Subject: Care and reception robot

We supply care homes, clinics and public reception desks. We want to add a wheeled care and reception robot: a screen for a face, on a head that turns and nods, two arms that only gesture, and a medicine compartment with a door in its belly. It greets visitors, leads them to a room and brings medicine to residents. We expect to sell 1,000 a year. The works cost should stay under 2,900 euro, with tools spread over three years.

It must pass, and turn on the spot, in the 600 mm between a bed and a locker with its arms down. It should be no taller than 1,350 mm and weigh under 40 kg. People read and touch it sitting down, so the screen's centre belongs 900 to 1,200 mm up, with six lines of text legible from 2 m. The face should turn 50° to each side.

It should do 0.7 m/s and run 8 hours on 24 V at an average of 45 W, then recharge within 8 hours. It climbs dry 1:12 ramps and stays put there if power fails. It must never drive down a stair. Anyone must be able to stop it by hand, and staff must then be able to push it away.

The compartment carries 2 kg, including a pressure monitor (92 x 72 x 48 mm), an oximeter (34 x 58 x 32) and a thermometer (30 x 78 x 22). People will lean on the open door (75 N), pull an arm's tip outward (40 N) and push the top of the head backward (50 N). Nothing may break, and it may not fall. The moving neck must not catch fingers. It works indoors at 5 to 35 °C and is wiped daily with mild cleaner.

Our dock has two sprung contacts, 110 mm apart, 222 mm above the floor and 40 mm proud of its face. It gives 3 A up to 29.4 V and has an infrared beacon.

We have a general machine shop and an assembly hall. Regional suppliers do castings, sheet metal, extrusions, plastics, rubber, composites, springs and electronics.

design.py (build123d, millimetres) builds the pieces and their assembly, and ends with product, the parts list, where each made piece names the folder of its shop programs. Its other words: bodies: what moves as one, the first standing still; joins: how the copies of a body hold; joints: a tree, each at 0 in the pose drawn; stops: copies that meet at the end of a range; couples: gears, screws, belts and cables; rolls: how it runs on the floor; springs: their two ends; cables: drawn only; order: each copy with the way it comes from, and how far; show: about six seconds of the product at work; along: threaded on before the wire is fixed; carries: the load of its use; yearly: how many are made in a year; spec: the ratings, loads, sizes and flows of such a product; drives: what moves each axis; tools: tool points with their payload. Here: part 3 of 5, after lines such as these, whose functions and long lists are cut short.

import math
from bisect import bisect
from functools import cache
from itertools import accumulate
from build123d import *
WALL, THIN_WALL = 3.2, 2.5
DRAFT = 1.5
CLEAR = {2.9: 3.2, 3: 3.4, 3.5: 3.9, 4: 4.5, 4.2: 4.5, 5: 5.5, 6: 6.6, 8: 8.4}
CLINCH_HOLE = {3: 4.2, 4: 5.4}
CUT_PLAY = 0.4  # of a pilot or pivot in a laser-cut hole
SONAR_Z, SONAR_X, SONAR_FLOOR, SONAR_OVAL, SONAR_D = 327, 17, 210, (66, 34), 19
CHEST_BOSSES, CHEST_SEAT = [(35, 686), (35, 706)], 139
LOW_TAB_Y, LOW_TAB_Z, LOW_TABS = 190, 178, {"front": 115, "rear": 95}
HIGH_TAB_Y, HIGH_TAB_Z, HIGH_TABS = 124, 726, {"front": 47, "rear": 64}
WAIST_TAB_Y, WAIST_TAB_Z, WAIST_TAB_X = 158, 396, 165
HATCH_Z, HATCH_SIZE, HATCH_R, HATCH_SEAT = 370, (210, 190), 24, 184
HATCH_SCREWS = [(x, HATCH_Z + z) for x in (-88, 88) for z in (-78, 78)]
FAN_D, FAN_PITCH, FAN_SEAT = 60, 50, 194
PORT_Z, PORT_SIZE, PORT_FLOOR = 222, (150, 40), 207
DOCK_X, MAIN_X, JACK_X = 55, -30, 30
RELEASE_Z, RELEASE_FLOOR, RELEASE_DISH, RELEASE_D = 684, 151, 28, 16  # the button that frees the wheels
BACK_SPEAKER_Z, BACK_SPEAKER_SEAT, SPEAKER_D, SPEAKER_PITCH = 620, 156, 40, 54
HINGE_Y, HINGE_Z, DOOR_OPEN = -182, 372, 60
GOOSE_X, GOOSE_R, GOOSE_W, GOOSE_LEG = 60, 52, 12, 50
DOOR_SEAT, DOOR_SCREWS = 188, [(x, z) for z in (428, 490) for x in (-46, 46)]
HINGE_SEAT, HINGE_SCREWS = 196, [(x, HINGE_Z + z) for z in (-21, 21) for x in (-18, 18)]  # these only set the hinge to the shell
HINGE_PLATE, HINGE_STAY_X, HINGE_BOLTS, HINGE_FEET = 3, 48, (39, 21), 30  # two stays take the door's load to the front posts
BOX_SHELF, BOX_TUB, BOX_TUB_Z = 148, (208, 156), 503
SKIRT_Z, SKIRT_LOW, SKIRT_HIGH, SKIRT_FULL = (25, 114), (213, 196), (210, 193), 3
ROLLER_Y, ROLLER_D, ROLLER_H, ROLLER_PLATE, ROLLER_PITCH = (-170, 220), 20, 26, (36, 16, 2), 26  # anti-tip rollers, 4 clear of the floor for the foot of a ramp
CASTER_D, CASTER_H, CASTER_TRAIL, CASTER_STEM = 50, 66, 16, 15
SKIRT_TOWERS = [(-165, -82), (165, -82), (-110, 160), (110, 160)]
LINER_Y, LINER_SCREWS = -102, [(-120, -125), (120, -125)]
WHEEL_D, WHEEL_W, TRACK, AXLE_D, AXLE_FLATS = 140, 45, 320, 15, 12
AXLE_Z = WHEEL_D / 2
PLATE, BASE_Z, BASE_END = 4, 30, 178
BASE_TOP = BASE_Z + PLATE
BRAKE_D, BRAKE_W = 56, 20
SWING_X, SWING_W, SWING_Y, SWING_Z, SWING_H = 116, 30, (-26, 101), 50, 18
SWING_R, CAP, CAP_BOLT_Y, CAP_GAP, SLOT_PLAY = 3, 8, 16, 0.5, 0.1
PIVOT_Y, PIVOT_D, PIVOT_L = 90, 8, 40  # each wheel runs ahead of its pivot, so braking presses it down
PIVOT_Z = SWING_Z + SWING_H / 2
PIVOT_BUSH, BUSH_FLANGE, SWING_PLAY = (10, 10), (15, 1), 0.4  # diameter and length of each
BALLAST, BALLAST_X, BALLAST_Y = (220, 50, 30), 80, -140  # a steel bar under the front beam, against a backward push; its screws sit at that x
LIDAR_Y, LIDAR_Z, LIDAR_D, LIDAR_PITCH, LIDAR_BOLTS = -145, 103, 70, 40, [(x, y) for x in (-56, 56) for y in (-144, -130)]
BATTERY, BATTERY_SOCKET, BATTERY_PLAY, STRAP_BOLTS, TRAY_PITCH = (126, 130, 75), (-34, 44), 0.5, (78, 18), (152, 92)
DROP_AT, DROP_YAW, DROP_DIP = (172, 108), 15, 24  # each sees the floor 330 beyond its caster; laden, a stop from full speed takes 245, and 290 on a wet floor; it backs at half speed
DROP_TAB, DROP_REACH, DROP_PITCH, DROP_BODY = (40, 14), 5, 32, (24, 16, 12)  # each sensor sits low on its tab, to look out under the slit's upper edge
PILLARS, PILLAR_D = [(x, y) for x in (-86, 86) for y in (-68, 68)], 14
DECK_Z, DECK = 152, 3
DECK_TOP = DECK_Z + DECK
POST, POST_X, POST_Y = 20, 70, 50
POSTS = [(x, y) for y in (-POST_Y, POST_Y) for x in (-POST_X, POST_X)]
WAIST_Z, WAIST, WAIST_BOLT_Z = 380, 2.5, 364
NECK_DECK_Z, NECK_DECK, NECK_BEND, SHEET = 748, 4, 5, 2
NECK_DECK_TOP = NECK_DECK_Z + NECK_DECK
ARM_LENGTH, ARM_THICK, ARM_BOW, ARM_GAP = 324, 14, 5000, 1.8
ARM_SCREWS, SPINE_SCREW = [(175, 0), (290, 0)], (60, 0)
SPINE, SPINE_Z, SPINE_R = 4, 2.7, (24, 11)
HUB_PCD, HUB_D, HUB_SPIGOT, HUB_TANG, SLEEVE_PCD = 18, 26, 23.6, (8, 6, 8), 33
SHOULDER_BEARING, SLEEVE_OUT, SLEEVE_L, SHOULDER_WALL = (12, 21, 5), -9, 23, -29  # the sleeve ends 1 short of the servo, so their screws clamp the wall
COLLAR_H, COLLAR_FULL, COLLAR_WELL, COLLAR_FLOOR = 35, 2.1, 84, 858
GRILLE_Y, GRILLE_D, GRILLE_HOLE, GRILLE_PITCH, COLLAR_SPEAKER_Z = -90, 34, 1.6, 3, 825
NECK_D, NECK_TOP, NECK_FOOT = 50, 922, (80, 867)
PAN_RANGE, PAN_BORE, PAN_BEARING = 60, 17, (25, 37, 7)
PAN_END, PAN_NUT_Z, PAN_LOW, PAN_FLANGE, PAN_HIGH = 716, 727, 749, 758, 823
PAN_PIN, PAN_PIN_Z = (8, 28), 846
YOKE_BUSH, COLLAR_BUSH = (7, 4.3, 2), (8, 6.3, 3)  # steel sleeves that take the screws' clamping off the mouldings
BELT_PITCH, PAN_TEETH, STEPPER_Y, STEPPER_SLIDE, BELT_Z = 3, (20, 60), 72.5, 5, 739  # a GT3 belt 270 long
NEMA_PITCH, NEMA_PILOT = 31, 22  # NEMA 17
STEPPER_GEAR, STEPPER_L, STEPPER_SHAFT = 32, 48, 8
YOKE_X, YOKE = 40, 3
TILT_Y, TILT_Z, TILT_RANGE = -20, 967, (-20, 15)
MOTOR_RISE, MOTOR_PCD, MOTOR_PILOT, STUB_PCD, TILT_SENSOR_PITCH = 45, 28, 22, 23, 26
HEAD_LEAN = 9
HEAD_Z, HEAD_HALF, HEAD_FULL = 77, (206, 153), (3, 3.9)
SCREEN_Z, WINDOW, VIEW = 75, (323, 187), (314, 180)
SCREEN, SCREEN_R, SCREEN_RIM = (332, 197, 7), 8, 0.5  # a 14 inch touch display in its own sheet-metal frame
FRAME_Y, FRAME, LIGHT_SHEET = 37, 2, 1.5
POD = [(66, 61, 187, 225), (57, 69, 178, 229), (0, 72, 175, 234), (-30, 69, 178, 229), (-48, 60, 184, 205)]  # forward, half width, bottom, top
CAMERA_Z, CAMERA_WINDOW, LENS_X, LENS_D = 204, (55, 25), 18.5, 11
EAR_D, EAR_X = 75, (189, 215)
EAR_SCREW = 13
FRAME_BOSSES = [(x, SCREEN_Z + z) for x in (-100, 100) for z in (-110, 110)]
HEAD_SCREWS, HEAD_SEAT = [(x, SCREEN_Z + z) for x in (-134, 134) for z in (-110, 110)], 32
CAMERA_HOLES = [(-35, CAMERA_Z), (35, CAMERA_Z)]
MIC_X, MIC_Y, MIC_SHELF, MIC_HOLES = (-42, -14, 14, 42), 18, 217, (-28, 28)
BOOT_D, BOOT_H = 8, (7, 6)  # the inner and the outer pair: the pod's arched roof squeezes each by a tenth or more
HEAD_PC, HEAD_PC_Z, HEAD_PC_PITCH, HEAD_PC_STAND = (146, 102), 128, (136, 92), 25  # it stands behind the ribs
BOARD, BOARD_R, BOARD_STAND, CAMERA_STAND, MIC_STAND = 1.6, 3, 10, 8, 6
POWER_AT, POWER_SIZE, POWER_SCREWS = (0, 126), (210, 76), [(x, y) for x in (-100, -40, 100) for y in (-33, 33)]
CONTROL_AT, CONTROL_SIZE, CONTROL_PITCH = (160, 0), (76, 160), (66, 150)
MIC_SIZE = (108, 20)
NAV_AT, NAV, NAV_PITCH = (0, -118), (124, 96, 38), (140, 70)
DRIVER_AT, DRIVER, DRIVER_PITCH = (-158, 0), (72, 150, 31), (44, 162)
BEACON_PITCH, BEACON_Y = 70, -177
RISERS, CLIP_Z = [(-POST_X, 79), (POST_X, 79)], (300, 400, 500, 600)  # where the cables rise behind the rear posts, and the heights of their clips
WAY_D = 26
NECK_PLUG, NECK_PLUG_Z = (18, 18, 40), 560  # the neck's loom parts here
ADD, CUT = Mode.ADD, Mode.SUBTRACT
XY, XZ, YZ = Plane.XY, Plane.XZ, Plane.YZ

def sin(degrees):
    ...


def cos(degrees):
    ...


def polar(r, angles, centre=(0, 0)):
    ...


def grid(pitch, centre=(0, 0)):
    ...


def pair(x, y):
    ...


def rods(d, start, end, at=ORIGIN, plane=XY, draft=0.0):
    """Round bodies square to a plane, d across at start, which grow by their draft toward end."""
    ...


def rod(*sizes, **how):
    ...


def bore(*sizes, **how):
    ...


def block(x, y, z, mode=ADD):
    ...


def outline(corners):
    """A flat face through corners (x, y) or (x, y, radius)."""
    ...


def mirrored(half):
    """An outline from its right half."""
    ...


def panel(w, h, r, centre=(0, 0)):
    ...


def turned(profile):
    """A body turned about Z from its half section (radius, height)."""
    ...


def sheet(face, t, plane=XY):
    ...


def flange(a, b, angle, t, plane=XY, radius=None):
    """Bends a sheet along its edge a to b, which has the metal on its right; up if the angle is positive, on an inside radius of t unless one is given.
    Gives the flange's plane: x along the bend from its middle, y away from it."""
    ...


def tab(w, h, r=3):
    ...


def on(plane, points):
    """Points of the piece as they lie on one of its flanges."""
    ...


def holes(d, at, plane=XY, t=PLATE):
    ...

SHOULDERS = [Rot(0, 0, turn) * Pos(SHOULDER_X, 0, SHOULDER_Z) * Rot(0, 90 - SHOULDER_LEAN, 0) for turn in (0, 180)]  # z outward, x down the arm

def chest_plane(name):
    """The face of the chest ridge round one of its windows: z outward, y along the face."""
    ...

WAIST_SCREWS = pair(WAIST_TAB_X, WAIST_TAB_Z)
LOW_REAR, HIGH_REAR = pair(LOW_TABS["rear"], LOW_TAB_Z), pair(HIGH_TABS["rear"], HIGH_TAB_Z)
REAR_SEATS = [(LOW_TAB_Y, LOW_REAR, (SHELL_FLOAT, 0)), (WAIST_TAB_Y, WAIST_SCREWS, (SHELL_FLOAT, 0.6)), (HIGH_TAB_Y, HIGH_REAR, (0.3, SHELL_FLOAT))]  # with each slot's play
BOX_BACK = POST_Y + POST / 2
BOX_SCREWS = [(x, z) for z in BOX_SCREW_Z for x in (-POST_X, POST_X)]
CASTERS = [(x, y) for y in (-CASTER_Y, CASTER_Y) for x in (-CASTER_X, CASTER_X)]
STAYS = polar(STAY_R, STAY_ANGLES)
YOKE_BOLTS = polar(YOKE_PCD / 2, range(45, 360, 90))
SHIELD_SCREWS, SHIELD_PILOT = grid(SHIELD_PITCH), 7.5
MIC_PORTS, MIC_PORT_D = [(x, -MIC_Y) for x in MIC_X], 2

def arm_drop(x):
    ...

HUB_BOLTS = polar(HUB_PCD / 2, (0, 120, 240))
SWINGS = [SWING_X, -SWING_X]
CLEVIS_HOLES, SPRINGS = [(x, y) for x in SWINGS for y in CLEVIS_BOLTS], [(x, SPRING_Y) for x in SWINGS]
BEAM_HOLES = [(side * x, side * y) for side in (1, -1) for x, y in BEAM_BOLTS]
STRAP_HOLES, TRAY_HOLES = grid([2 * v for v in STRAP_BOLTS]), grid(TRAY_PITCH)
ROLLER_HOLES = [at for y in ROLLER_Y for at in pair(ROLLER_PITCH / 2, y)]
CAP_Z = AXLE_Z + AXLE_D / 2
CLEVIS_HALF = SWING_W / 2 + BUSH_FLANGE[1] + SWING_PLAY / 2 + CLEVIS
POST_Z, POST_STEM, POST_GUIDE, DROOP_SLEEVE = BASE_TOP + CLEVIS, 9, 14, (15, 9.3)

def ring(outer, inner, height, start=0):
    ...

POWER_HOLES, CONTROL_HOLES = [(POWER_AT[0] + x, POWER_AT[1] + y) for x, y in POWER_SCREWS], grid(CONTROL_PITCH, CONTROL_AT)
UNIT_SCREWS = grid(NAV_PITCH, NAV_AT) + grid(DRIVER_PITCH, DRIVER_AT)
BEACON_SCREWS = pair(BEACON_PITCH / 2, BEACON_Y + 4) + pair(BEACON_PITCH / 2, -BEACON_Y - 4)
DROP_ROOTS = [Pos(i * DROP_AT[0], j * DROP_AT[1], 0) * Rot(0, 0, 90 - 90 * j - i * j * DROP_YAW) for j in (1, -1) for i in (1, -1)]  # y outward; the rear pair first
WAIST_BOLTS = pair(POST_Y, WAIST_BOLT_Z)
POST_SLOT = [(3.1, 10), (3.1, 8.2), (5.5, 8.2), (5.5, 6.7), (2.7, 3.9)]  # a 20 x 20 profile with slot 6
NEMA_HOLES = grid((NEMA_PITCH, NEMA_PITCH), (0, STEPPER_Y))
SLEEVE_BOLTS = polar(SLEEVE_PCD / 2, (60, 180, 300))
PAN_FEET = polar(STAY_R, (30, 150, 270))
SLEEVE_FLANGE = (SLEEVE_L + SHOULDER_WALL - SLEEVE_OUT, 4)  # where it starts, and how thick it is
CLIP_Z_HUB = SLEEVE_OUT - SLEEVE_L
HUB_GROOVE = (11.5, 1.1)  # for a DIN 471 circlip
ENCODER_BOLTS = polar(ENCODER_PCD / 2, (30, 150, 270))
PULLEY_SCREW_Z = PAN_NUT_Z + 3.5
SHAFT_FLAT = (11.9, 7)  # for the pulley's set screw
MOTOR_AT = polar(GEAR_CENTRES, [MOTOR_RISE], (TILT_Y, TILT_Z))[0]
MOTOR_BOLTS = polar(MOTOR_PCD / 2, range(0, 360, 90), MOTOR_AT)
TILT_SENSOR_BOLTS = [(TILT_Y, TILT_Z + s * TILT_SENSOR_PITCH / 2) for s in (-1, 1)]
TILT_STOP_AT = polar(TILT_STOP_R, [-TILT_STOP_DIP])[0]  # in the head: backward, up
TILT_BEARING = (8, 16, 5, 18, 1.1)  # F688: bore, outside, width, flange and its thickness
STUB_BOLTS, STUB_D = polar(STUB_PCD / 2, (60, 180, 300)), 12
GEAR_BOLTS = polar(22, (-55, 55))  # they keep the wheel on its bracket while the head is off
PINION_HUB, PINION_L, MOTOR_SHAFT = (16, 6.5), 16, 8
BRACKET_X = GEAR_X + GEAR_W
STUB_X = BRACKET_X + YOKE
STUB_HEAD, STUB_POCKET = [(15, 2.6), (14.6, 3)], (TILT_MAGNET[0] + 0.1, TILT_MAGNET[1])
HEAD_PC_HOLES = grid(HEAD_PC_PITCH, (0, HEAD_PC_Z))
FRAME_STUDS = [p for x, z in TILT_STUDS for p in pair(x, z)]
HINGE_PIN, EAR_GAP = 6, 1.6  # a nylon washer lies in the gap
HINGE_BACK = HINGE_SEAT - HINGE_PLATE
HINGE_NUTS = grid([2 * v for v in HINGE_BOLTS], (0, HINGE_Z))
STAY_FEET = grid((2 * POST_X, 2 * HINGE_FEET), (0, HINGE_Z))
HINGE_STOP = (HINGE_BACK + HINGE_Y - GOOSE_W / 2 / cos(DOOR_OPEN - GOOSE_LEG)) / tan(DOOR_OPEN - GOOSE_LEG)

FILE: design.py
def make_hinge_arm():
    edge, low, high = GOOSE_X - 2 * SHEET, DOOR_SCREWS[0][1] - 7, DOOR_SCREWS[-1][1] + 7
    start = -DOOR_SEAT + 2 * SHEET - HINGE_Y
    at = lambda r, angle: (r * sin(angle), r * cos(angle))
    beside = lambda r, side: at(r, GOOSE_LEG + side * math.degrees(math.asin(GOOSE_W / 2 / r)))
    inner, outer, eye = GOOSE_R - GOOSE_W / 2, GOOSE_R + GOOSE_W / 2, 9
    with BuildSketch() as goose:
        with BuildLine():
            Polyline(at(inner, 14), (start + 8, low - HINGE_Z), (start, low - HINGE_Z), (start, high - HINGE_Z), (start + 9, high - HINGE_Z), at(outer, 28))
            ThreePointArc(at(outer, 28), at(outer, 40), beside(outer, 1))
            Line(beside(outer, 1), beside(eye, 1))
            ThreePointArc(beside(eye, 1), at(eye, GOOSE_LEG + 180), beside(eye, -1))
            Line(beside(eye, -1), beside(inner, -1))
            ThreePointArc(beside(inner, -1), at(inner, 30), at(inner, 14))
        make_face()
        Circle((HINGE_PIN + CUT_PLAY) / 2, mode=CUT)
    with BuildPart() as part:
        block((-edge, edge), (low, high), (0, SHEET))
        for side, (a, b) in ((1, (high, low)), (-1, (low, high))):
            flange((side * edge, a), (side * edge, b), 90, SHEET)
            sheet(goose.sketch.face(), SHEET, Plane((side * (GOOSE_X - SHEET / 2) + SHEET / 2, HINGE_Z, DOOR_SEAT + HINGE_Y), x_dir=(0, 0, 1), z_dir=(-1, 0, 0)))
        holes(CLEAR[3.5], DOOR_SCREWS)
    return part.part


def make_hinge_bracket():
    t, z, half = HINGE_PLATE, HINGE_Z, 9
    edge, reach = GOOSE_X + EAR_GAP - t, HINGE_SEAT + HINGE_Y - 2 * t
    with BuildPart() as part:
        sheet(mirrored([(edge - t, z - HINGE_STOP, 4), (edge - t, z - half), (edge, z - half), (edge, z + half), (edge - t, z + half), (edge - t, z + half + t),
                        (edge + t + 1, z + half + t, 1), (edge + t + 1, z + HINGE_STOP, 1)]), t)
        for side in (1, -1):
            ear = flange((side * edge, z + side * half), (side * edge, z - side * half), 90, t)
            sheet(tab(2 * half, reach + half, half - 1), t, ear)
            holes(HINGE_PIN + CUT_PLAY, [(0, reach)], ear, t)
        holes(CLEAR[3.5], HINGE_SCREWS)
        holes(CLINCH_HOLE[4], HINGE_NUTS)
    return part.part


def make_hinge_stay():  # a Z from a post to the hinge bracket, drawn with x forward and z outward; it turns over for the other side
    t, (x, z) = HINGE_PLATE, HINGE_BOLTS
    rear, front, tall, short = BOX_BACK + 2 * t, HINGE_BACK - 2 * t, HINGE_FEET + 9, z + 7
    with BuildPart() as part:
        sheet(outline([(rear, -tall), (front, -short), (front, short), (rear, tall)]), t)
        add(Solid.extrude(panel(front - rear - 40, short, short, ((rear + front) / 2, 0)), (0, 0, t)), mode=CUT)
        foot = flange((rear, -tall), (rear, tall), 90, t)
        sheet(tab(2 * tall, POST_X + POST / 2 - HINGE_STAY_X - 2 * t, 5), t, foot)
        holes(CLEAR[5], on(foot, [(0, s * HINGE_FEET, POST_X - HINGE_STAY_X) for s in (-1, 1)]), foot, t)
        toe = flange((front, short), (front, -short), -90, t)
        sheet(tab(2 * short, HINGE_STAY_X - t - x + 8, 4), t, toe)
        holes(CLEAR[4], on(toe, [(0, s * z, x - HINGE_STAY_X) for s in (-1, 1)]), toe, t)
    return part.part


SENSOR_W, SENSOR_DEPTH, SENSOR_L = 12, (4, 18), {"upper": 48, "lower": 40}


def on_chest(name, along, depth):
    return tuple(chest_plane(name).from_local_coords((0, along, -depth)))[1:]


SENSOR_SCREWS = [on_chest(name, s * (length / 2 - 8), sum(SENSOR_DEPTH) / 2) for name, length in SENSOR_L.items() for s in (-1, 1)]


def make_chest_bracket():
    t, (x, low), (_, high) = LIGHT_SHEET, *CHEST_BOSSES
    edge, low, high = -CHEST_SEAT - t, low - 7, high + 7
    with BuildPart() as part:
        sheet(outline([(edge, low), (edge, high), (edge - 3, high), (*on_chest("upper", 24, 19), 3), (*on_chest("upper", 24, 5), 3), (*on_chest("upper", -40, 5), 3),
                       (*on_chest("lower", 22, 5), 3), (*on_chest("lower", -18, 5), 2), (edge - 20, low - 1, 2), (edge - 6, low)]), t)
        leaf = flange((edge, high), (edge, low), 90, t)
        sheet(tab(high - low, x - SENSOR_W / 2 - 2 * t + 7), t, leaf)
        holes(CLEAR[2.9], on(leaf, [(0, z, u - SENSOR_W / 2) for u, z in CHEST_BOSSES]), leaf, t)
        holes(CLEAR[3], SENSOR_SCREWS)
    return part.part


DOCK_STEM = [(2.4, -14), (3, -13.4), (3, -2), (2.3, -2), (2.3, 0), (8, 0)]
DOCK_HEAD = (8, 12, 3)  # radius, height, edge


def make_dock_contact():
    r, high, edge = DOCK_HEAD
    with BuildPart() as part:
        turned([(0, DOCK_STEM[0][1]), *DOCK_STEM, (r, high), (0, high)])
        fillet(part.edges().sort_by(Axis.Z)[-1], edge)
    return part.part


# ================================================================ circuit boards
def bare_board(size, at):
    with BuildPart() as part:
        sheet(panel(*size, BOARD_R), BOARD)
        holes(3.2, at)
    return part.part


def make_power_board():
    return bare_board(POWER_SIZE, POWER_SCREWS)


def make_control_board():
    return bare_board(CONTROL_SIZE, grid(CONTROL_PITCH))


def make_microphone_board():
    return bare_board(MIC_SIZE, [(x, 0) for x in MIC_HOLES])


# ================================================================ standard parts
HEADS = {"ISO4762": {3: (5.5, 3), 4: (7, 4), 5: (8.5, 5), 6: (10, 6)}, "ISO7380": {3: (5.7, 1.65), 4: (7.6, 2.2), 5: (9.5, 2.75), 6: (10.5, 3.3)},
         "TAPPING": {2.9: (5.5, 2.4), 3.5: (6.6, 2.9), 4.2: (8, 3.5)}}
NUTS = {"ISO4035": {8: (13, 4)}, "ISO10511": {4: (7, 5), 5: (8, 6.2), 6: (10, 7), 8: (13, 9.2)}}
CLINCH_BODY = {3: (6.3, 1.5), 4: (7.9, 2)}
WASHERS = {"ISO7089": {5: 1, 6: 1.6, 8: 1.6}, "NYLON": {6: EAR_GAP}, "DIN137": {6: 0.5}}


def hexagon(flats, start, end, mode=ADD):
    add(Solid.extrude(Pos(0, 0, start) * outline(polar(flats / 2 / cos(30), range(0, 360, 60))), (0, 0, end - start)), mode=mode)


@cache
def make_standard(name):
    """A screw, nut, washer or clinch fastener by its standard and size."""
    kind, size = name.split()
    d, length = (*map(float, size.lstrip("M").split("x")), 0)[:2]
    with BuildPart() as part:
        if kind in HEADS:
            across, high = HEADS[kind][d]
            crown = {"ISO4762": [(across / 2, 0.9 * high), (0.45 * across, high)], "ISO7380": [(across / 2, 0.15 * high), (0.38 * across, 0.65 * high), (0.22 * across, high)],
                     "TAPPING": [(across / 2, 0.58 * high), (0.33 * across, high)]}[kind]
            point = (0.1 * d, 0.8 * d) if kind == "TAPPING" else (0.38 * d, 0.12 * d)
            turned([(0, -length), (point[0], -length), (d / 2, point[1] - length), (d / 2, 0), (across / 2, 0), *crown, (0, high)])
            hexagon(0.8 * d if kind == "ISO4762" else 0.6 * d, 0.45 * high, high, CUT)
        elif kind in NUTS:
            hexagon(NUTS[kind][d][0], 0, NUTS[kind][d][1])
            bore(d, 0, 10)
        elif kind in WASHERS:
            add(ring(2 * d, d + (0.3 if d < 6 else 0.4), WASHERS[kind][d]))
        elif kind == "CLINCH":
            rod(CLINCH_BODY[d][0], 0, CLINCH_BODY[d][1])
            rod(CLINCH_HOLE[d], -0.9, 0)
            bore(d, -1, 3)
        elif kind == "STANDOFF":
            add(ring(CLINCH_HOLE[d], d, length))
        elif kind == "ISO4026":
            rod(d, -length, 0)
            hexagon(d / 2, -0.4 * length, 0, CUT)
        else:
            rod(d, 0, length)
    return part.part


def race(seat, lip, width):
    """The half section of a bearing's ring, with the corners at its seat broken."""
    corner = math.copysign(0.25, lip - seat) + seat / 2
    return [(lip / 2, 0), (corner, 0), (seat / 2, 0.25), (seat / 2, width - 0.25), (corner, width), (lip / 2, width)]


def make_inner_ring(bearing):
    with BuildPart() as part:
        turned(race(bearing[0], bearing[0] + 0.32 * (bearing[1] - bearing[0]), bearing[2]))
    return part.part


def make_outer_ring(bearing):
    with BuildPart() as part:
        turned(race(bearing[1], bearing[0] + 0.36 * (bearing[1] - bearing[0]), bearing[2]))
        if len(bearing) > 3:
            add(ring(bearing[3], bearing[1] - 1, bearing[4], bearing[2] - bearing[4]))
    return part.part


def make_shoulder_screw(d, shoulder, thread, length, head):
    """Head and thread as in ISO 7379."""
    with BuildPart() as part:
        rod(head[0], 0, head[1])
        rod(d - 0.02, 0, -shoulder)
        rod(thread, -shoulder, -shoulder - length)
        hexagon(d / 2, head[1] / 2, head[1], CUT)
    return part.part


def make_pivot_bush():
    with BuildPart() as part:
        rod(PIVOT_BUSH[0] + 0.04, BUSH_FLANGE[1] - PIVOT_BUSH[1], 0)
        rod(BUSH_FLANGE[0], 0, BUSH_FLANGE[1])
        bore(PIVOT_D + 0.04, -PIVOT_BUSH[1], BUSH_FLANGE[1])
    return part.part


def make_circlip():
    with BuildPart() as part:
        add(ring(14.8, HUB_GROOVE[0], 1))
        block((0, 9), (-1, 1), (0, 1), CUT)
    return part.part


def make_slot_nut():
    with BuildPart() as part:
        sheet(outline([(-2.9, 9.5), (-2.9, 8.2), (-5, 8.2), (-5, 6.9), (-2.9, 4.8), (2.9, 4.8), (5, 6.9), (5, 8.2), (2.9, 8.2), (2.9, 9.5)]), 10, XY.offset(-5))
        bore(5, 0, -10, plane=XZ)
    return part.part


STAY_L, STAY_THREADS, LOCKNUT_W = COLLAR_FLOOR - PAN_HIGH, (10, 15), 9


def make_stay():
    with BuildPart() as part:
        hexagon(10, 0, STAY_L)
        rod(6, 0, -STAY_THREADS[0])
        bore(6, STAY_L, STAY_L - STAY_THREADS[1])
    return part.part


def make_spring_pin():
    d, length = PAN_PIN
    with BuildPart() as part:
        turned([(d / 2 - 1.5, 0), (d / 2 - 0.3, 0), (d / 2, 1.5), (d / 2, length - 1.5), (d / 2 - 0.3, length), (d / 2 - 1.5, length)])
        block((-0.25, 0.25), (0, d), (0, length), CUT)
    return part.part


def make_locknut():
    with BuildPart() as part:
        add(ring(38, 25, LOCKNUT_W))
        with PolarLocations(19, 4):
            Box(4, 5, 2 * LOCKNUT_W, mode=CUT)
    return part.part


def make_grommet(t):
    r = WAY_D / 2
    with BuildPart() as part:
        turned([(r - 2, -1.5), (r + 2, -1.5), (r + 2, 0), (r, 0), (r, t), (r + 2, t), (r + 2, t + 1.5), (r - 2, t + 1.5)])
    return part.part


def slot_foot(face):
    """The foot of a clip in a post's slot; the post's face lies at that y, and the post behind it."""
    block((-3, 3), (face - 3, face), (-3, 3))
    block((-4.8, 4.8), (face - 3.2, face - POST_SLOT[0][1] + POST_SLOT[1][1]), (-3, 3))


def make_cable_clip():  # cables are laid in through its gap
    reach = RISERS[0][1] - POST_Y - POST / 2
    with BuildPart() as part:
        block((-6, 6), (-reach, -10), (-4, 4))
        slot_foot(-reach)
        rod(27, -4, 4)
        bore(24, -4, 4)
        block((-2, 2), (0, 14), (-4, 4), CUT)
    return part.part


def make_neck_connector():
    w, deep, high = NECK_PLUG
    with BuildPart() as part:
        sheet(panel(w, deep, 2, (0, POST / 2 + 2 + deep / 2)), high, XY.offset(-high / 2))
        block((-6, 6), (POST / 2, POST / 2 + 2), (-8, 8))
        slot_foot(POST / 2)
    return part.part


def make_microphone_boot(high):
    with BuildPart() as part:
        rod(BOOT_D, 0, high)
        block((-2, 2), (-2.5, 2.5), (0, 1.6), CUT)
        bore(MIC_PORT_D + 1, 0, high)
    return part.part


AXLE_END = SWING_X - SWING_W / 2 - 2

def make_hub_axle():
    brake = WHEEL_W / 2 + 0.5
    with BuildPart() as part:
        rod(AXLE_D, AXLE_END - TRACK / 2, brake)
        for side in (1, -1):
            block((-8, 8), sorted((side * AXLE_FLATS / 2, side * 8)), (-70, -WHEEL_W / 2 - 4), CUT)
        rod(98, -13, 13)
        rod(BRAKE_D, brake, brake + BRAKE_W)
        chamfer(part.edges().sort_by(Axis.Z)[-1], 2)
    return part.part


def make_hub_wheel():
    r, w, eye = WHEEL_D / 2, WHEEL_W / 2, AXLE_D / 2 + 0.1
    half = [(49.5, 13.3), (eye, 13.3), (eye, w), (20, w), (22, w - 2), (50, w - 2), (52, w), (r, w, 10)]
    with BuildPart() as part:
        revolve(XZ * outline(half + [(x, -z, *round_) for x, z, *round_ in half[::-1]]), Axis.Z)
    return part.part


def make_caster_stem():
    with BuildPart() as part:
        rod(8, CASTER_H, CASTER_H + CASTER_STEM)
        hexagon(17, CASTER_H - 4, CASTER_H)
        rod(32, CASTER_H - 7, CASTER_H - 4)
        rod(8, CASTER_H - 12.4, CASTER_H - 7)
        rod(14, CASTER_H - 14, CASTER_H - 12.3)
    return part.part


def make_caster_fork():
    top, r = CASTER_H - 7.1, CASTER_D / 2
    with BuildPart() as part:
        rod(34, top - 5.1, top)
        bore(8.1, top - 6, top)
        for x in (-12.5, 10.5):
            sheet(outline([(-11, top - 4), (11, top - 4), (CASTER_TRAIL + 8, r + 6, 4), (CASTER_TRAIL + 6, r - 7, 5), (CASTER_TRAIL - 7, r - 7, 5)]), 2, YZ.offset(x))
        rod(6, -13.5, 13.5, [(CASTER_TRAIL, r)], YZ)
    return part.part


def make_caster_wheel():
    with BuildPart() as part:
        rod(CASTER_D, -9, 9)
        fillet(part.edges().filter_by(GeomType.CIRCLE), 4)
        rod(14, -10.3, 10.3)
        bore(6.1, -11, 11)
    return part.part


ROLLER_AXLE = ROLLER_D / 2 - ROLLER_H


def make_roller_fork():
    w, deep, t = ROLLER_PLATE
    with BuildPart() as part:
        sheet(panel(w, deep, 4), t, XY.offset(-t))
        for x in (-6.3 - t, 6.3):
            sheet(outline([(-deep / 2, -t), (deep / 2, -t), (5, ROLLER_AXLE - 5, 4), (-5, ROLLER_AXLE - 5, 4)]), t, YZ.offset(x))
        rod(5, -7.3 - t, 7.3 + t, [(0, ROLLER_AXLE)], YZ)
        bore(CLEAR[4], -t, 0, pair(ROLLER_PITCH / 2, 0))
    return part.part


def make_roller_wheel():
    with BuildPart() as part:
        rod(ROLLER_D, -6, 6)
        fillet(part.edges().filter_by(GeomType.CIRCLE), 2)
        bore(5.1, -6, 6)
    return part.part


def make_battery():
    with BuildPart() as part:
        sheet(panel(*BATTERY[:2], 6), BATTERY[2])
        sheet(panel(20, 10, 2, BATTERY_SOCKET), 6, XY.offset(BATTERY[2]))  # the socket: two power and two thermistor pins
    return part.part


def make_laser_scanner():
    with BuildPart() as part:
        turned([(0, 0), (LIDAR_D / 2, 0), (LIDAR_D / 2, 15), (30, 19), (29, 38), (26, 41), (0, 41)])
        bore(3, 0, 6, grid((LIDAR_PITCH, LIDAR_PITCH)))
        block((-6, 6), (30, LIDAR_D / 2 + 3), (0.5, 6.5))
    return part.part


def make_drop_sensor():
    w, h, deep = DROP_BODY
    with BuildPart() as part:
        sheet(panel(w, h, 2), deep)
        sheet(panel(DROP_PITCH + 7, 8, 4), 2)
        bore(8, deep, deep - 0.5, pair(w / 4 - 1, 0))
        holes(CLEAR[3], pair(DROP_PITCH / 2, 0))
    return part.part


def eared_box(size, pitch, ports):
    """A cased unit with a foot for four M4 screws, cooling fins, and its sockets (x, y) on top."""
    with BuildPart() as part:
        sheet(panel(max(size[0], pitch[0] + 12), max(size[1], pitch[1] + 12), 4), 2)
        sheet(panel(*size[:2], 4), size[2] - 5)
        for k in range(-3, 4):
            block((k * size[0] / 14 - 1, k * size[0] / 14 + 1), (-size[1] / 2 + 6, size[1] / 2 - 26), (size[2] - 5, size[2]))
        for x, y in ports:
            block((x - 5, x + 5), (y - 4, y + 4), (size[2] - 5, size[2]))
        holes(CLEAR[4], grid(pitch))
    return part.part


NAV_PORTS = {name: (-52.5 + 15 * k, 38) for k, name in enumerate(("network", "upper camera", "lower camera", "speaker 1", "speaker 2", "supply", "host", "laser"))}
DRIVER_PORTS = {"supply": (0, 64), "motor 1": (27, 14), "motor 2": (27, -12), "bus": (27, -46), "stop": (27, 40)}


def make_navigation_computer():
    return eared_box(NAV, NAV_PITCH, NAV_PORTS.values())


def make_wheel_driver():
    return eared_box(DRIVER, DRIVER_PITCH, DRIVER_PORTS.values())


def make_beacon_receiver():
    with BuildPart() as part:
        block((-45, 45), (-30, -4), (0, 18))
        block((-42, 42), (-4, 9), (0, 2))
        block((-5, 5), (-16, -8), (18, 21))
        holes(CLEAR[3], pair(BEACON_PITCH / 2, 4))
    return part.part


def d_shaft(d, start, end, flat):
    rod(d, start, end)
    block((d / 2 - 0.5, d), (-d, d), (end - flat, end), CUT)


def make_stepper():
    body = STEPPER_GEAR + STEPPER_L
    with BuildPart() as part:
        sheet(outline([(s * u, t * v) for s, t, way in ((1, 1, 1), (-1, 1, -1), (-1, -1, 1), (1, -1, -1)) for u, v in ((21.1, 17), (17, 21.1))[::way]]), body, XY.offset(-body))
        add(ring(60, 41, STEPPER_GEAR - 16, 6 - STEPPER_GEAR), mode=CUT)
        rod(36, -body, -body - 14)
        rod(NEMA_PILOT, 0, 2)
        block((-27, -21), (-8, 8), (2 - body, 12 - body))
        bore(STEPPER_SHAFT + 0.2, -20, 2)
        bore(3, 0, -8, grid((NEMA_PITCH, NEMA_PITCH)))
    return part.part


def make_stepper_shaft():
    with BuildPart() as part:
        d_shaft(STEPPER_SHAFT, -19.8, 25, 16)
    return part.part


def pulley_r(count):
    return count * BELT_PITCH / 2 / math.pi - 0.381


def make_pulley(count, hole, hub, screw, nose=0):
    """A flanged GT3 pulley; its belt runs at z = 0, and its hub with the set screw lies below."""
    r, start = pulley_r(count), PAN_NUT_Z - BELT_Z
    with BuildPart() as part:
        rod(2 * r, -4, 4)
        bore(1.8, -4, 4, polar(r - 0.25, [360 * k / count for k in range(count)]))
        rod(2 * r + 4, 4, 5)
        rod(2 * r + 4, -5, -4)
        rod(hub, start, -5)
        if nose:
            rod(nose, 5, PAN_LOW - BELT_Z)
        bore(hole, start, 10)
        bore(screw, 0, hub, [(0, PULLEY_SCREW_Z - BELT_Z)], YZ)
    return part.part


def make_belt():
    with BuildPart() as part:
        for grown, mode in ((1.3, ADD), (0, CUT)):
            small, large = (pulley_r(count) + grown for count in PAN_TEETH)
            lean = math.degrees(math.asin((large - small) / STEPPER_Y))
            (a, b, c), (d, e, f) = polar(large, (lean, -90, 180 - lean)), polar(small, (180 - lean, 90, lean), (0, STEPPER_Y))
            with BuildSketch():
                with BuildLine():
                    ThreePointArc(a, b, c)
                    Line(c, d)
                    ThreePointArc(d, e, f)
                    Line(f, a)
                make_face()
            extrude(amount=3, both=True, mode=mode)
    return part.part


def make_pan_encoder():
    with BuildPart() as part:
        add(ring(52, 36, 10))
        block((23, 31), (3, 13), (1, 9))
        holes(CLEAR[3], ENCODER_BOLTS, t=10)
    return part.part


def make_tilt_motor():
    with BuildPart() as part:
        rod(36, 0, -40)
        rod(35, -40, -92)
        rod(30, -92, -101)
        block((-7, 7), (-3, 3), (-104, -101))
        rod(MOTOR_PILOT - 0.04, 0, 2)
        bore(MOTOR_SHAFT + 0.2, -20, 2)
        bore(3, 0, -7, polar(MOTOR_PCD / 2, range(0, 360, 90)))
    return part.part


def make_tilt_motor_shaft():
    with BuildPart() as part:
        d_shaft(MOTOR_SHAFT, -19.8, 20, 17)
    return part.part


def make_tilt_encoder():
    with BuildPart() as part:
        rod(32, 0, 11)
        bore(18, 0, 1.5)
        bore(11, 0, 5.4)
        block((3, 13), (-12, -6), (11, 14))
        bore(3, 0, 7, [(0, s * TILT_SENSOR_PITCH / 2) for s in (-1, 1)])
    return part.part


def make_servo():
    with BuildPart() as part:
        rod(40, 0, -40)
        chamfer(part.edges().sort_by(Axis.Z)[0], 2)
        bore(18, 0, -12)
        bore(3, 0, -10, SLEEVE_BOLTS)
    return part.part


def make_servo_output():
    with BuildPart() as part:
        rod(17.6, -2, -11.8)
        add(rods(HUB_TANG[0] + 0.04, 0, -10)[0] & Solid.make_box(20, HUB_TANG[1] + 0.04, 20, Plane((-10, -HUB_TANG[1] / 2 - 0.02, -15))), mode=CUT)
    return part.part


def make_display():
    with BuildPart() as part:
        sheet(panel(*(v - 2 * SCREEN_RIM for v in SCREEN[:2]), SCREEN_R - SCREEN_RIM), SCREEN[2] - SCREEN_RIM)
        block((-16, 16), (42 - SCREEN_Z, 50 - SCREEN_Z), (-3, 0))
    return part.part


def make_display_frame():
    with BuildPart() as part:
        sheet(panel(*SCREEN[:2], SCREEN_R), SCREEN[2])
        add([make_display(), Solid.extrude(panel(*VIEW, 1), (0, 0, SCREEN[2]))], mode=CUT)
    return part.part


def make_head_computer():
    with BuildPart() as part:
        sheet(panel(*HEAD_PC, 3), BOARD)
        holes(3.2, grid(HEAD_PC_PITCH))
        block((-30, 30), (-22, 28), (BOARD, 6))
        for x in range(-28, 29, 8):
            block((x - 1, x + 1), (-22, 28), (6, 18))
        for x, y, w, high in ((-44, -43, 16, 14), (44, -43, 10, 10), (0, -46, 22, 5), (-12, 46, 10, 6), (12, 46, 10, 6)):
            block((x - w / 2, x + w / 2), (y - 5 - 3 * (high > 8), y + 5), (BOARD, BOARD + high))
    return part.part


CAMERA_SEAT = FRAME_Y - FRAME + CAMERA_STAND


def make_camera():
    with BuildPart() as part:
        sheet(panel(80, 17, 2), BOARD)
        for x in (-LENS_X, LENS_X):
            block((x - 7, x + 7), (-7, 7), (BOARD, 9))
        rod(LENS_D, 9, POD[0][0] - CAMERA_SEAT - 0.2, pair(LENS_X, 0))
        bore(7, POD[0][0] - CAMERA_SEAT - 1.4, 30, pair(LENS_X, 0))
        block((-5, 5), (-8, -3), (-3, 0))
        holes(3.2, [(x, 0) for x, _ in CAMERA_HOLES])
    return part.part


def make_chest_sensor(name):
    with BuildPart() as part:
        block((-SENSOR_W / 2, SENSOR_W / 2), (-SENSOR_L[name] / 2, SENSOR_L[name] / 2), (-SENSOR_DEPTH[1], -SENSOR_DEPTH[0]))
        bore(6, -SENSOR_DEPTH[0], -SENSOR_DEPTH[0] - 1, [(0, -6), (0, 6)])
        bore(3, SENSOR_W / 2, -1, [(s * (SENSOR_L[name] / 2 - 8), -sum(SENSOR_DEPTH) / 2) for s in (-1, 1)], YZ)
    return part.part


def make_ultrasonic_sensor():
    with BuildPart() as part:
        turned([(0, -20), (SONAR_D / 2 - 0.05, -20), (SONAR_D / 2 - 0.05, 0), (12.5, 0), (12.5, 1), (11, 2.4), (7.6, 2.4), (7.6, 1), (6.8, 1), (6.8, 2.4), (0, 2.4)])
    return part.part


def make_stop_switch():
    with BuildPart() as part:
        turned([(0, -42), (10, -42), (10, -16), (11, -16), (11, 0), (13, 0), (13, 4), (6, 4), (6, -6), (0, -6)])
    return part.part


def make_stop_button():
    with BuildPart() as part:
        revolve(XZ * outline([(0, -2), (5.9, -2), (5.9, 8), (14, 8, 1), (14, 16, 3), (0, 17.5)]), Axis.Z)
        with BuildSketch(XY.offset(16)):
            for turn in (0, 120, 240):
                SlotArc(Edge.make_three_point_arc(*polar(9, (turn - 60, turn - 22, turn + 16))), 1.4)
        extrude(amount=2, mode=CUT)
    return part.part


def make_panel_nut(d):
    with BuildPart() as part:
        hexagon(d + 4, 0, 4)
        bore(d, 0, 4)
    return part.part


def make_release_button():
    r = RELEASE_D / 2
    with BuildPart() as part:
        turned([(0, -24), (r - 1, -24), (r - 1, -12), (r, -12), (r, 0), (r + 1.5, 0), (r + 1.5, 1), (r, 2), (r - 2, 2), (r - 2, 3.5), (0, 4)])
    return part.part


def make_speaker():
    with BuildPart() as part:
        sheet(panel(SPEAKER_PITCH + 9, 10, 5), 2, XY.offset(-2))
        turned([(0, -16), (11, -16), (11, -9), (SPEAKER_D / 2 - 2, -2), (SPEAKER_D / 2, -2), (SPEAKER_D / 2, 0), (0, 0)])
        bore(10, -5, 0, draft=66)
        bore(CLEAR[3.5], -3, 1, pair(SPEAKER_PITCH / 2, 0))
    return part.part


def make_fan():
    with BuildPart() as part:
        sheet(panel(FAN_D, FAN_D, 4), 15)
        bore(FAN_D - 3, 0, 15)
        rod(24, 0, 14)
        with PolarLocations(20, 4):
            Box(20, 3, 2, align=(Align.CENTER, Align.CENTER, Align.MIN))
        with Locations((0, 0, 8)), PolarLocations(19, 7):
            Box(17, 12, 1, rotation=(35, 0, 0))
        holes(CLEAR[4.2], grid((FAN_PITCH, FAN_PITCH)), t=15)
    return part.part


def make_main_switch():
    with BuildPart() as part:
        block((-9.5, 9.5), (-6.35, 6.35), (-11, 0))
        block((-10.5, 10.5), (-7.5, 7.5), (0, 2))
        sheet(outline([(-8.3, 2), (8.3, 2), (8.3, 5.1), (-8.3, 3)]), 10, XZ.offset(-5))
        for x in (-3.5, 3.5):
            block((x - 0.4, x + 0.4), (-2.4, 2.4), (-17.1, -11))
    return part.part


def make_charge_jack():
    with BuildPart() as part:
        turned([(0, -13), (3.25, -13), (3.25, -8), (4, -8), (4, 0), (5, 0), (5, 2), (2.8, 2), (2.8, -7), (1, -7), (1, 0), (0, 0)])
    return part.part


def make_reed_switch():
    with BuildPart() as part:
        rod(5.9, -18, 0)
        rod(9, 0, 1.5)
    return part.part


INSTRUMENTS = {"Pressure monitor": (-44, (92, 72, 48)), "Oximeter": (30, (34, 58, 32)), "Thermometer": (72, (30, 78, 22))}  # where it lies, and its size


def make_instrument(name):
    w, length, high = INSTRUMENTS[name][1]
    with BuildPart() as part:
        sheet(panel(w, length, 9), high)
        fillet(part.edges().group_by(Axis.Z)[-1], 5)
        add(Solid.extrude(Pos(0, 0, high - 0.6) * panel(0.55 * w, 0.4 * length, 2, (0, 6)), (0, 0, 1)), mode=CUT)
    return part.part


def make_magnet(d, high):
    with BuildPart() as part:
        rod(d, 0, high)
    return part.part


# ================================================================ where the pieces sit
def spots(at, height=0.0, plane=XY, flip=False, frame=Pos()):
    """Places on a plane with their z along its normal, or against it."""
    return [frame * plane.location * Pos(x, y, height) * Rot(180 * flip, 0, 0) for x, y in at]


REAR = Rot(0, 0, 180)
HEAD = Pos(0, TILT_Y, TILT_Z) * Rot(-HEAD_LEAN, 0, 0)
INWARD = Plane((0, 0, 0), x_dir=(-1, 0, 0), z_dir=(0, 1, 0)).location
SIDES = [Plane((0, 0, 0), x_dir=(0, -1, 0), z_dir=(s, 0, 0)).location for s in (1, -1)]  # z outward, on the +x side first
WHEELS = [Pos(0, 0, AXLE_Z) * side * Pos(0, 0, TRACK / 2) * Rot(0, 0, 90) for side in SIDES]
PIVOTS = [Pos(x, PIVOT_Y, PIVOT_Z) * side for x, side in zip(SWINGS, SIDES)]
DROPS = [Pos(0, 0, DECK_TOP + DECK) * root * Rot(90 - DROP_DIP, 0, 0) * Pos(0, DROP_REACH, -2 * DECK) * Rot(0, 180, 0) for root in DROP_ROOTS]
ARMS = [shoulder * Pos(0, 0, ARM_GAP) for shoulder in SHOULDERS]
ARM_SEATS = [(*SPINE_SCREW, SPINE_Z), *((x, y, arm_drop(x) + 2.6) for x, y in ARM_SCREWS)]
SLEEVES = [shoulder * Pos(0, 0, CLIP_Z_HUB) for shoulder in SHOULDERS]
SERVOS = [shoulder * Pos(0, 0, SHOULDER_WALL - NECK_DECK) for shoulder in SHOULDERS]
SHOULDER_RACES = [sleeve * Pos(0, 0, z) for sleeve in SLEEVES for z in (0, SLEEVE_L - SHOULDER_BEARING[2])]
PAN_RACES = [Pos(0, 0, z) for z in (PAN_LOW, PAN_HIGH - PAN_BEARING[2])]
TILT_RACES = [Pos(0, TILT_Y, TILT_Z) * side * Pos(0, 0, YOKE_X + TILT_BEARING[4] - TILT_BEARING[2]) for side in SIDES]
STEPPER = Pos(0, STEPPER_Y, NECK_DECK_TOP) * Rot(0, 180, 0)
PULLEYS = Pos(0, STEPPER_Y, BELT_Z) * Rot(0, 0, 180), Pos(0, 0, BELT_Z) * Rot(0, 0, -90)
TILT_MOTOR = spots([MOTOR_AT], YOKE_X - YOKE, YZ)[0]
PINION = TILT_MOTOR * Pos(0, 0, YOKE + 1) * Rot(0, 0, 90)
TILT_ENCODER = spots([(TILT_Y, TILT_Z)], YOKE - YOKE_X, YZ)[0]
HINGES = [Pos(0, HINGE_Y, HINGE_Z) * side * Pos(0, 0, GOOSE_X) for side in SIDES]
HINGE_SHANK, HINGE_SPRING_GAP = 6, 0.7  # the shoulder ends inside the ear, so the lock nut sets the friction
BOARD_Z = DECK_Z + BOARD_STAND
FRAME_BACK, HEAD_PC_Y = FRAME_Y - FRAME, FRAME_Y - HEAD_PC_STAND
MIC_Z = MIC_SHELF - FRAME + MIC_STAND
MIC_BOLTS = [(x, -MIC_Y) for x in MIC_HOLES]
SPEAKERS = [Pos(0, GRILLE_Y, COLLAR_SPEAKER_Z), *spots([(0, BACK_SPEAKER_Z)], BACK_SPEAKER_SEAT, XZ, frame=REAR)]
SONARS = spots(pair(SONAR_X, SONAR_Z), SONAR_FLOOR, XZ) + spots([(0, PORT_Z)], PORT_FLOOR, XZ, frame=REAR)
SLOT_NUTS = [Pos(x, -POST_Y, z) * REAR for x, z in STAY_FEET + BOX_SCREWS] + [Pos(side * POST_X, y, z) * Rot(0, 0, -90 * side) for side in (1, -1) for y, z in WAIST_BOLTS]
RELEASE = spots([(0, RELEASE_Z)], RELEASE_FLOOR, XZ, frame=REAR)[0]
BOX_FLOOR = Pos(0, -BOX_SHELF, BOX_TUB_Z - BOX_TUB[1] / 2 + THIN_WALL) * Rot(DRAFT, 0, 0)


def set_screw(place, height, reach):
    return [place * Pos(reach, 0, height) * Rot(0, 90, 0)]


# Set screws, shoulder screws, collar stays and the screws that go into tapped metal have a locking patch on their threads
FIXINGS = {
    "clevis": ("ISO7380 M5x16", spots(CLEVIS_HOLES, BASE_Z, flip=True)),
    "clevis nut": ("ISO10511 M5", spots(CLEVIS_HOLES, POST_Z)),
    "pivot washer": ("ISO7089 M8", [pivot * Pos(0, 0, -CLEVIS_HALF) * Rot(180, 0, 0) for pivot in PIVOTS]),
    "pivot nut": ("ISO10511 M6", [pivot * Pos(0, 0, CLEVIS_HALF) for pivot in PIVOTS]),
    **{f"cap {k}": ("ISO7380 M6x20", spots([(x, -CAP_BOLT_Y), (x, CAP_BOLT_Y)], CAP_Z + CAP)) for k, x in enumerate(SWINGS, 1)},
    "pillar foot": ("ISO7380 M6x16", spots(PILLARS, BASE_Z, flip=True)),
    "ballast": ("ISO7380 M6x16", spots(pair(BALLAST_X, BALLAST_Y), BASE_Z, flip=True)),
    "pillar top": ("ISO7380 M6x16", spots(PILLARS, DECK_TOP)),
    "beam": ("ISO7380 M5x16", spots(BEAM_HOLES, BASE_Z, flip=True)),
    "beam nut": ("ISO10511 M5", spots(BEAM_HOLES, BASE_TOP + PLATE)),
    "spring post": ("ISO7380 M5x16", spots(SPRINGS, BASE_Z, flip=True)),
    "front caster": ("ISO10511 M8", spots(CASTERS[:2], CASTER_H + PLATE)),
    "rear caster": ("ISO10511 M8", spots(CASTERS[2:], CASTER_H + PLATE)),
    "laser bracket": ("ISO7380 M4x6", spots(LIDAR_BOLTS, CASTER_H + PLATE + SHEET)),
    "laser": ("ISO7380 M3x6", spots(grid((LIDAR_PITCH, LIDAR_PITCH), (0, LIDAR_Y)), LIDAR_Z - SHEET, flip=True)),
    "strap": ("ISO7380 M4x6", spots(STRAP_HOLES, BASE_TOP + SHEET)),
    "roller": ("ISO7380 M4x6", spots(ROLLER_HOLES, BASE_Z - ROLLER_PLATE[2], flip=True)),
    "tray": ("ISO7380 M4x6", spots(TRAY_HOLES, BASE_Z - SHEET, flip=True)),
    "drop": ("ISO7380 M3x6", [p for sensor in DROPS for p in spots(pair(DROP_PITCH / 2, 0), 2, frame=sensor)]),
    "skirt": ("ISO7380 M3x6", spots(SKIRT_TOWERS, DECK_Z - WALL, flip=True)),
    "liner": ("TAPPING 3.5x9.5", spots(LINER_SCREWS, SKIRT_Z[1] + LIGHT_SHEET)),
    "post foot": ("ISO4762 M5x16", spots(POSTS, DECK_Z, flip=True)),
    "post top": ("ISO4762 M5x16", spots(POSTS, NECK_DECK_TOP)),
    "unit nut": ("CLINCH M4", spots(UNIT_SCREWS, DECK_Z, flip=True)),
    "unit": ("ISO7380 M4x8", spots(UNIT_SCREWS, DECK_TOP + 2)),
    "beacon": ("ISO7380 M3x6", spots(BEACON_SCREWS, DECK_TOP + 2)),
    "board stand": ("STANDOFF M3x10", spots(POWER_HOLES + CONTROL_HOLES, DECK_Z)),
    "board": ("ISO7380 M3x6", spots(POWER_HOLES + CONTROL_HOLES, BOARD_Z + BOARD)),
    "deck nut": ("CLINCH M4", spots(LOW_REAR, LOW_TAB_Y - DECK, XZ, True, REAR)),
    **{f"waist nut {k}": ("CLINCH M4", spots([at], WAIST_TAB_Y - WAIST, XZ, True, REAR)) for k, at in enumerate(WAIST_SCREWS, 1)},
    "waist": ("ISO7380 M5x8", [p for side in (1, -1) for p in spots(WAIST_BOLTS, side * (POST_X + POST / 2 + WAIST), YZ, side < 0)]),
    "neck nut": ("CLINCH M4", spots(HIGH_REAR, HIGH_TAB_Y - NECK_DECK, XZ, True, REAR)),
    "pan foot": ("ISO7380 M5x10", spots(PAN_FEET, NECK_DECK_Z, flip=True)),
    "front low": ("TAPPING 4.2x13", spots(pair(LOW_TABS["front"], LOW_TAB_Z), LOW_TAB_Y - DECK, XZ, True)),
    "front waist": ("TAPPING 4.2x13", spots(WAIST_SCREWS, WAIST_TAB_Y - WAIST, XZ, True)),
    "front": ("TAPPING 4.2x13", spots(pair(HIGH_TABS["front"], HIGH_TAB_Z), HIGH_TAB_Y - NECK_DECK, XZ, True)),
    "rear": ("ISO7380 M4x10", [p for seat, at, _ in REAR_SEATS for p in spots(at, seat + THIN_WALL, XZ, frame=REAR)]),
    "hatch": ("TAPPING 3.5x13", spots(HATCH_SCREWS, HATCH_SEAT + THIN_WALL, XZ, frame=REAR)),
    "fan": ("TAPPING 4.2x25", spots(grid((FAN_PITCH, FAN_PITCH), (0, HATCH_Z)), FAN_SEAT - 15, XZ, True, REAR)),
    "collar speaker": ("TAPPING 3.5x9.5", spots(pair(SPEAKER_PITCH / 2, 0), -2, flip=True, frame=SPEAKERS[0])),
    "back speaker": ("TAPPING 3.5x9.5", spots(pair(SPEAKER_PITCH / 2, 0), -2, flip=True, frame=SPEAKERS[1])),
    "dock washer": ("ISO7089 M6", spots(pair(DOCK_X, PORT_Z), PORT_FLOOR - WALL, XZ, True, REAR)),
    "dock": ("ISO10511 M6", spots(pair(DOCK_X, PORT_Z), PORT_FLOOR - WALL - WASHERS["ISO7089"][6], XZ, True, REAR)),
    "jack": ("ISO4035 M8x1", spots([(JACK_X, PORT_Z)], PORT_FLOOR - WALL, XZ, True, REAR)),
    "box": ("ISO7380 M5x8", spots(BOX_SCREWS, BOX_BACK + THIN_WALL, XZ)),
    "hinge bracket": ("TAPPING 3.5x9.5", spots(HINGE_SCREWS, HINGE_BACK, XZ, True)),
    "stay foot": ("ISO7380 M5x8", spots(STAY_FEET, BOX_BACK + HINGE_PLATE, XZ)),
    "stay nut": ("CLINCH M4", spots(HINGE_NUTS, HINGE_SEAT, XZ)),
    "stay": ("ISO7380 M4x10", spots(HINGE_NUTS, HINGE_BACK - HINGE_PLATE, XZ, True)),
    "door": ("TAPPING 3.5x9.5", spots(DOOR_SCREWS, DOOR_SEAT - SHEET, XZ, True)),
    "hinge spring": ("DIN137 M6", [h * Pos(0, 0, -SHEET - WASHERS["DIN137"][6]) for h in HINGES]),
    "hinge friction": ("NYLON M6", HINGES),
    "hinge washer": ("ISO7089 M5", [h * Pos(0, 0, EAR_GAP + HINGE_PLATE) for h in HINGES]),
    "hinge nut": ("ISO10511 M5", [h * Pos(0, 0, EAR_GAP + HINGE_PLATE + WASHERS["ISO7089"][5]) for h in HINGES]),
    "chest": ("TAPPING 2.9x9.5", spots(CHEST_BOSSES, CHEST_SEAT - LIGHT_SHEET, XZ, True)),
    "chest sensor": ("ISO7380 M3x6", spots(SENSOR_SCREWS, SENSOR_W / 2 + LIGHT_SHEET, YZ)),
    "stepper": ("ISO7380 M3x10", spots(NEMA_HOLES, NECK_DECK_Z, flip=True)),
    "small pulley": ("ISO4026 M3x5", set_screw(PULLEYS[0], PULLEY_SCREW_Z - BELT_Z, STEPPER_SHAFT / 2 - 0.5 + 5)),
    "large pulley": ("ISO4026 M4x6", set_screw(PULLEYS[1], PULLEY_SCREW_Z - BELT_Z, SHAFT_FLAT[0] + 6)),
    "pinion": ("ISO4026 M3x5", set_screw(PINION, PINION_HUB[1] / 2, MOTOR_SHAFT / 2 - 0.5 + 5)),
    "pan encoder": ("ISO4762 M3x16", spots(ENCODER_BOLTS, PAN_HIGH + 10)),
    "stop bar": ("ISO7380 M4x10", [HEAD * Pos(0, *TILT_STOP_AT) * side * Pos(0, 0, STUB_X) for side in SIDES]),
    "collar": ("ISO7380 M6x16", spots(STAYS, COLLAR_FLOOR + COLLAR_BUSH[2])),
    "yoke": ("ISO4762 M4x14", spots(YOKE_BOLTS, NECK_TOP + YOKE)),
    "shield": ("TAPPING 2.9x9.5", spots(SHIELD_SCREWS, NECK_TOP + YOKE)),
    "tilt motor": ("ISO7380 M3x8", spots(MOTOR_BOLTS, YOKE_X, YZ)),
    "tilt encoder": ("ISO7380 M3x8", spots(TILT_SENSOR_BOLTS, -YOKE_X, YZ, True)),
    "stub": ("ISO4762 M3x12", [p for side in SIDES for p in spots(STUB_BOLTS, STUB_X + STUB_HEAD[-1][1], frame=HEAD * side)]),
    "stub nut": ("CLINCH M3", spots(STUB_BOLTS, BRACKET_X, flip=True, frame=HEAD * SIDES[1])),
    "gear": ("ISO7380 M3x8", spots(GEAR_BOLTS, STUB_X, frame=HEAD * SIDES[0])),
    "stud": ("STUD M4x12", spots(FRAME_STUDS, FRAME_Y, XZ, True, HEAD)),
    "stud nut": ("ISO10511 M4", spots(FRAME_STUDS, FRAME_BACK - YOKE, XZ, True, HEAD)),
    "computer stand": ("STANDOFF M3x25", spots(HEAD_PC_HOLES, FRAME_Y, XZ, True, HEAD)),
    "camera stand": ("STANDOFF M3x8", spots(CAMERA_HOLES, FRAME_BACK, XZ, frame=HEAD)),
    "microphone stand": ("STANDOFF M3x6", spots(MIC_BOLTS, MIC_SHELF - FRAME, frame=HEAD)),
    "computer": ("ISO7380 M3x6", spots(HEAD_PC_HOLES, HEAD_PC_Y - BOARD, XZ, True, HEAD)),
    "camera": ("ISO7380 M3x6", spots(CAMERA_HOLES, CAMERA_SEAT + BOARD, XZ, frame=HEAD)),
    "microphone": ("ISO7380 M3x6", spots(MIC_BOLTS, MIC_Z + BOARD, frame=HEAD)),
    "ear": ("TAPPING 2.9x9.5", [p for s in (1, -1) for p in spots([(0, HEAD_Z + z) for z in (-EAR_SCREW, EAR_SCREW)], s * (EAR_X[0] - FRAME), YZ, s > 0, HEAD)]),
    "bezel": ("TAPPING 3.5x9.5", spots(FRAME_BOSSES, FRAME_BACK, XZ, True, HEAD)),
    "head back": ("TAPPING 3.5x13", spots(HEAD_SCREWS, HEAD_SEAT - THIN_WALL, XZ, True, HEAD)),
    **{f"sleeve {k}": ("ISO4762 M3x16", spots(SLEEVE_BOLTS, sum(SLEEVE_FLANGE), frame=sleeve)) for k, sleeve in enumerate(SLEEVES, 1)},
    **{f"hub {k}": ("ISO7380 M3x10", spots(HUB_BOLTS, SPINE_Z + SPINE, frame=arm)) for k, arm in enumerate(ARMS, 1)},
    **{f"arm {k}": ("TAPPING 2.9x9.5", [arm * Pos(x, y, z) * Rot(180, 0, 0) for x, y, z in ARM_SEATS]) for k, arm in enumerate(ARMS, 1)},
}
KINDS = {"ISO7380": "Button screw", "ISO4762": "Cap screw", "TAPPING": "Tapping screw", "ISO4026": "Set screw", "ISO4035": "Thin nut", "ISO10511": "Lock nut",
         "ISO7089": "Washer", "NYLON": "Friction washer", "DIN137": "Wave washer", "CLINCH": "Clinch nut", "STANDOFF": "Standoff", "STUD": "Clinch stud"}


def titled(standard):
    kind, size = standard.split()
    return f"{KINDS[kind]} {size}"


def fitted(standard):
    """All copies of a standard part, in their places."""
    return [place * make_standard(standard) for name, places in FIXINGS.values() if name == standard for place in places]


def fixings(*uses):
    """The names of the standard parts that serve these uses."""
    names, counts = {}, {}
    for use, (standard, places) in FIXINGS.items():
        first = counts.get(standard, 0)
        counts[standard] = first + len(places)
        names[use] = [f"{titled(standard)}-{first + k + 1}" for k in range(len(places))]
    return [name for use in uses for name in names[use]]


def each(piece, *numbers):
    return [f"{piece}-{k}" for k in numbers]


def one(*pieces, k=1):
    return [f"{piece}-{k}" for piece in pieces]


def xyz(vector):
    return [round(v, 3) + 0.0 for v in vector]


# ================================================================ order of assembly
UP, DOWN, FORE, AFT, RIGHT, LEFT = (0, 0, 1), (0, 0, -1), (0, -1, 0), (0, 1, 0), (1, 0, 0), (-1, 0, 0)
FACE, NAPE, CROWN = (-Plane(HEAD).y_dir), Plane(HEAD).y_dir, Plane(HEAD).z_dir
OUTWARD = [Plane(shoulder).z_dir for shoulder in SHOULDERS]
BOOTS = each("Inner microphone boot", 1, 2) + each("Outer microphone boot", 1, 2)


def put(copies, way=None, travel=40):
    return [{"put": copies, **({"from": xyz(way), "travel": travel} if way else {})}]


def by_path(copy, *moves):
    return {"put": [copy], "path": [xyz(move) for move in moves]}


def fix(*uses, back=False, travel=30):
    """Standard parts go in along their own axes."""
    steps = []
    for use in uses:
        ways = {}
        for name, place in zip(fixings(use), FIXINGS[use][1]):
            ways.setdefault(tuple(xyz(Plane(place).z_dir * (-1 if back else 1))), []).append(name)
        steps += [step for way, names in ways.items() for step in put(names, way, travel)]
    return steps


def group(name, steps, way, travel):
    return [{"group": name, "steps": steps}, *put([f"@{name}"], way, travel)]


def caster(k):
    return one("Caster stem", "Caster fork", "Caster wheel", k=k)


def bearing(joint, k):
    return one(f"{joint} inner ring", f"{joint} outer ring", k=k)

def swing_steps(k):
    out = Plane(PIVOTS[k - 1]).z_dir
    arm = put(one("Swing arm", k=k)) + put(one("Pivot bush", k=2 * k - 1), out, 15) + put(one("Pivot bush", k=2 * k), -out, 15)
    return [*group(f"swing {k}", arm, UP, 40), *put([fixings("pivot washer")[k - 1]], -out, 10), *put(one("Swing pivot", k=k), -out, 60),
            *put([fixings("pivot nut")[k - 1]], out, 15), *put(one("Hub axle", "Hub wheel", k=k), UP, 60), *put(one("Axle cap", k=k), UP), *fix(f"cap {k}")]


def shoulder_steps(k):
    """A tube backs the outer bearing's inner ring while the hub is pressed in; the inner bearing follows, pressed on both its rings."""
    out = OUTWARD[k - 1]
    return put(one("Shoulder servo", "Servo output", k=k), FORE, 160) + group(f"shoulder {k}", [
        *put(one("Shoulder sleeve", k=k)), *put(bearing("Shoulder", 2 * k), out), *put(one("Shoulder hub", k=k), out, 50),
        *put(bearing("Shoulder", 2 * k - 1), -out), *put(one("Circlip", k=k), -out, 20)], out, 30) + fix(f"sleeve {k}")


def arm_steps(k):
    out = OUTWARD[k - 1]
    return [*put(one("Arm cover", k=k), out), *put(one("Arm spine", k=k), out), *fix(f"hub {k}"), *put(one("Arm shell", k=k), out),
            *(by_path(screw, out * -15, (0, -140, 0)) for screw in fixings(f"arm {k}"))]


ORDER = [
    *put(one("Base plate")), *put(one("Battery tray"), DOWN), *fix("tray"), *[step for k in (1, 2) for step in put(one("Roller fork", "Roller wheel", k=k), DOWN)], *fix("roller"),
    *put(one("Ballast bar"), UP), *fix("ballast"),
    *put(each("Swing clevis", 1, 2), UP), *fix("clevis", "clevis nut"), *put(each("Droop sleeve", 1, 2), UP), *swing_steps(1), *swing_steps(2),
    *put(each("Wheel spring", 1, 2), UP, 60), *put(each("Spring post", 1, 2), UP, 90), *fix("spring post"),
    *group("front beam", put(one("Caster beam")) + put(caster(1), DOWN) + put(caster(2), DOWN) + fix("front caster"), UP, 90),
    *group("rear beam", put(one("Caster beam", k=2)) + put(caster(3), DOWN) + put(caster(4), DOWN) + fix("rear caster"), UP, 90), *fix("beam", "beam nut"),
    *group("laser", put(one("Laser bracket")) + put(one("Laser scanner"), UP) + fix("laser"), UP, 60), *fix("laser bracket"),
    *put(one("Battery"), UP, 120), *put(one("Battery pad"), UP), *put(one("Battery strap"), UP, 120), *fix("strap"),
    *put(each("Pillar", 1, 2, 3, 4), UP, 120), *fix("pillar foot"),
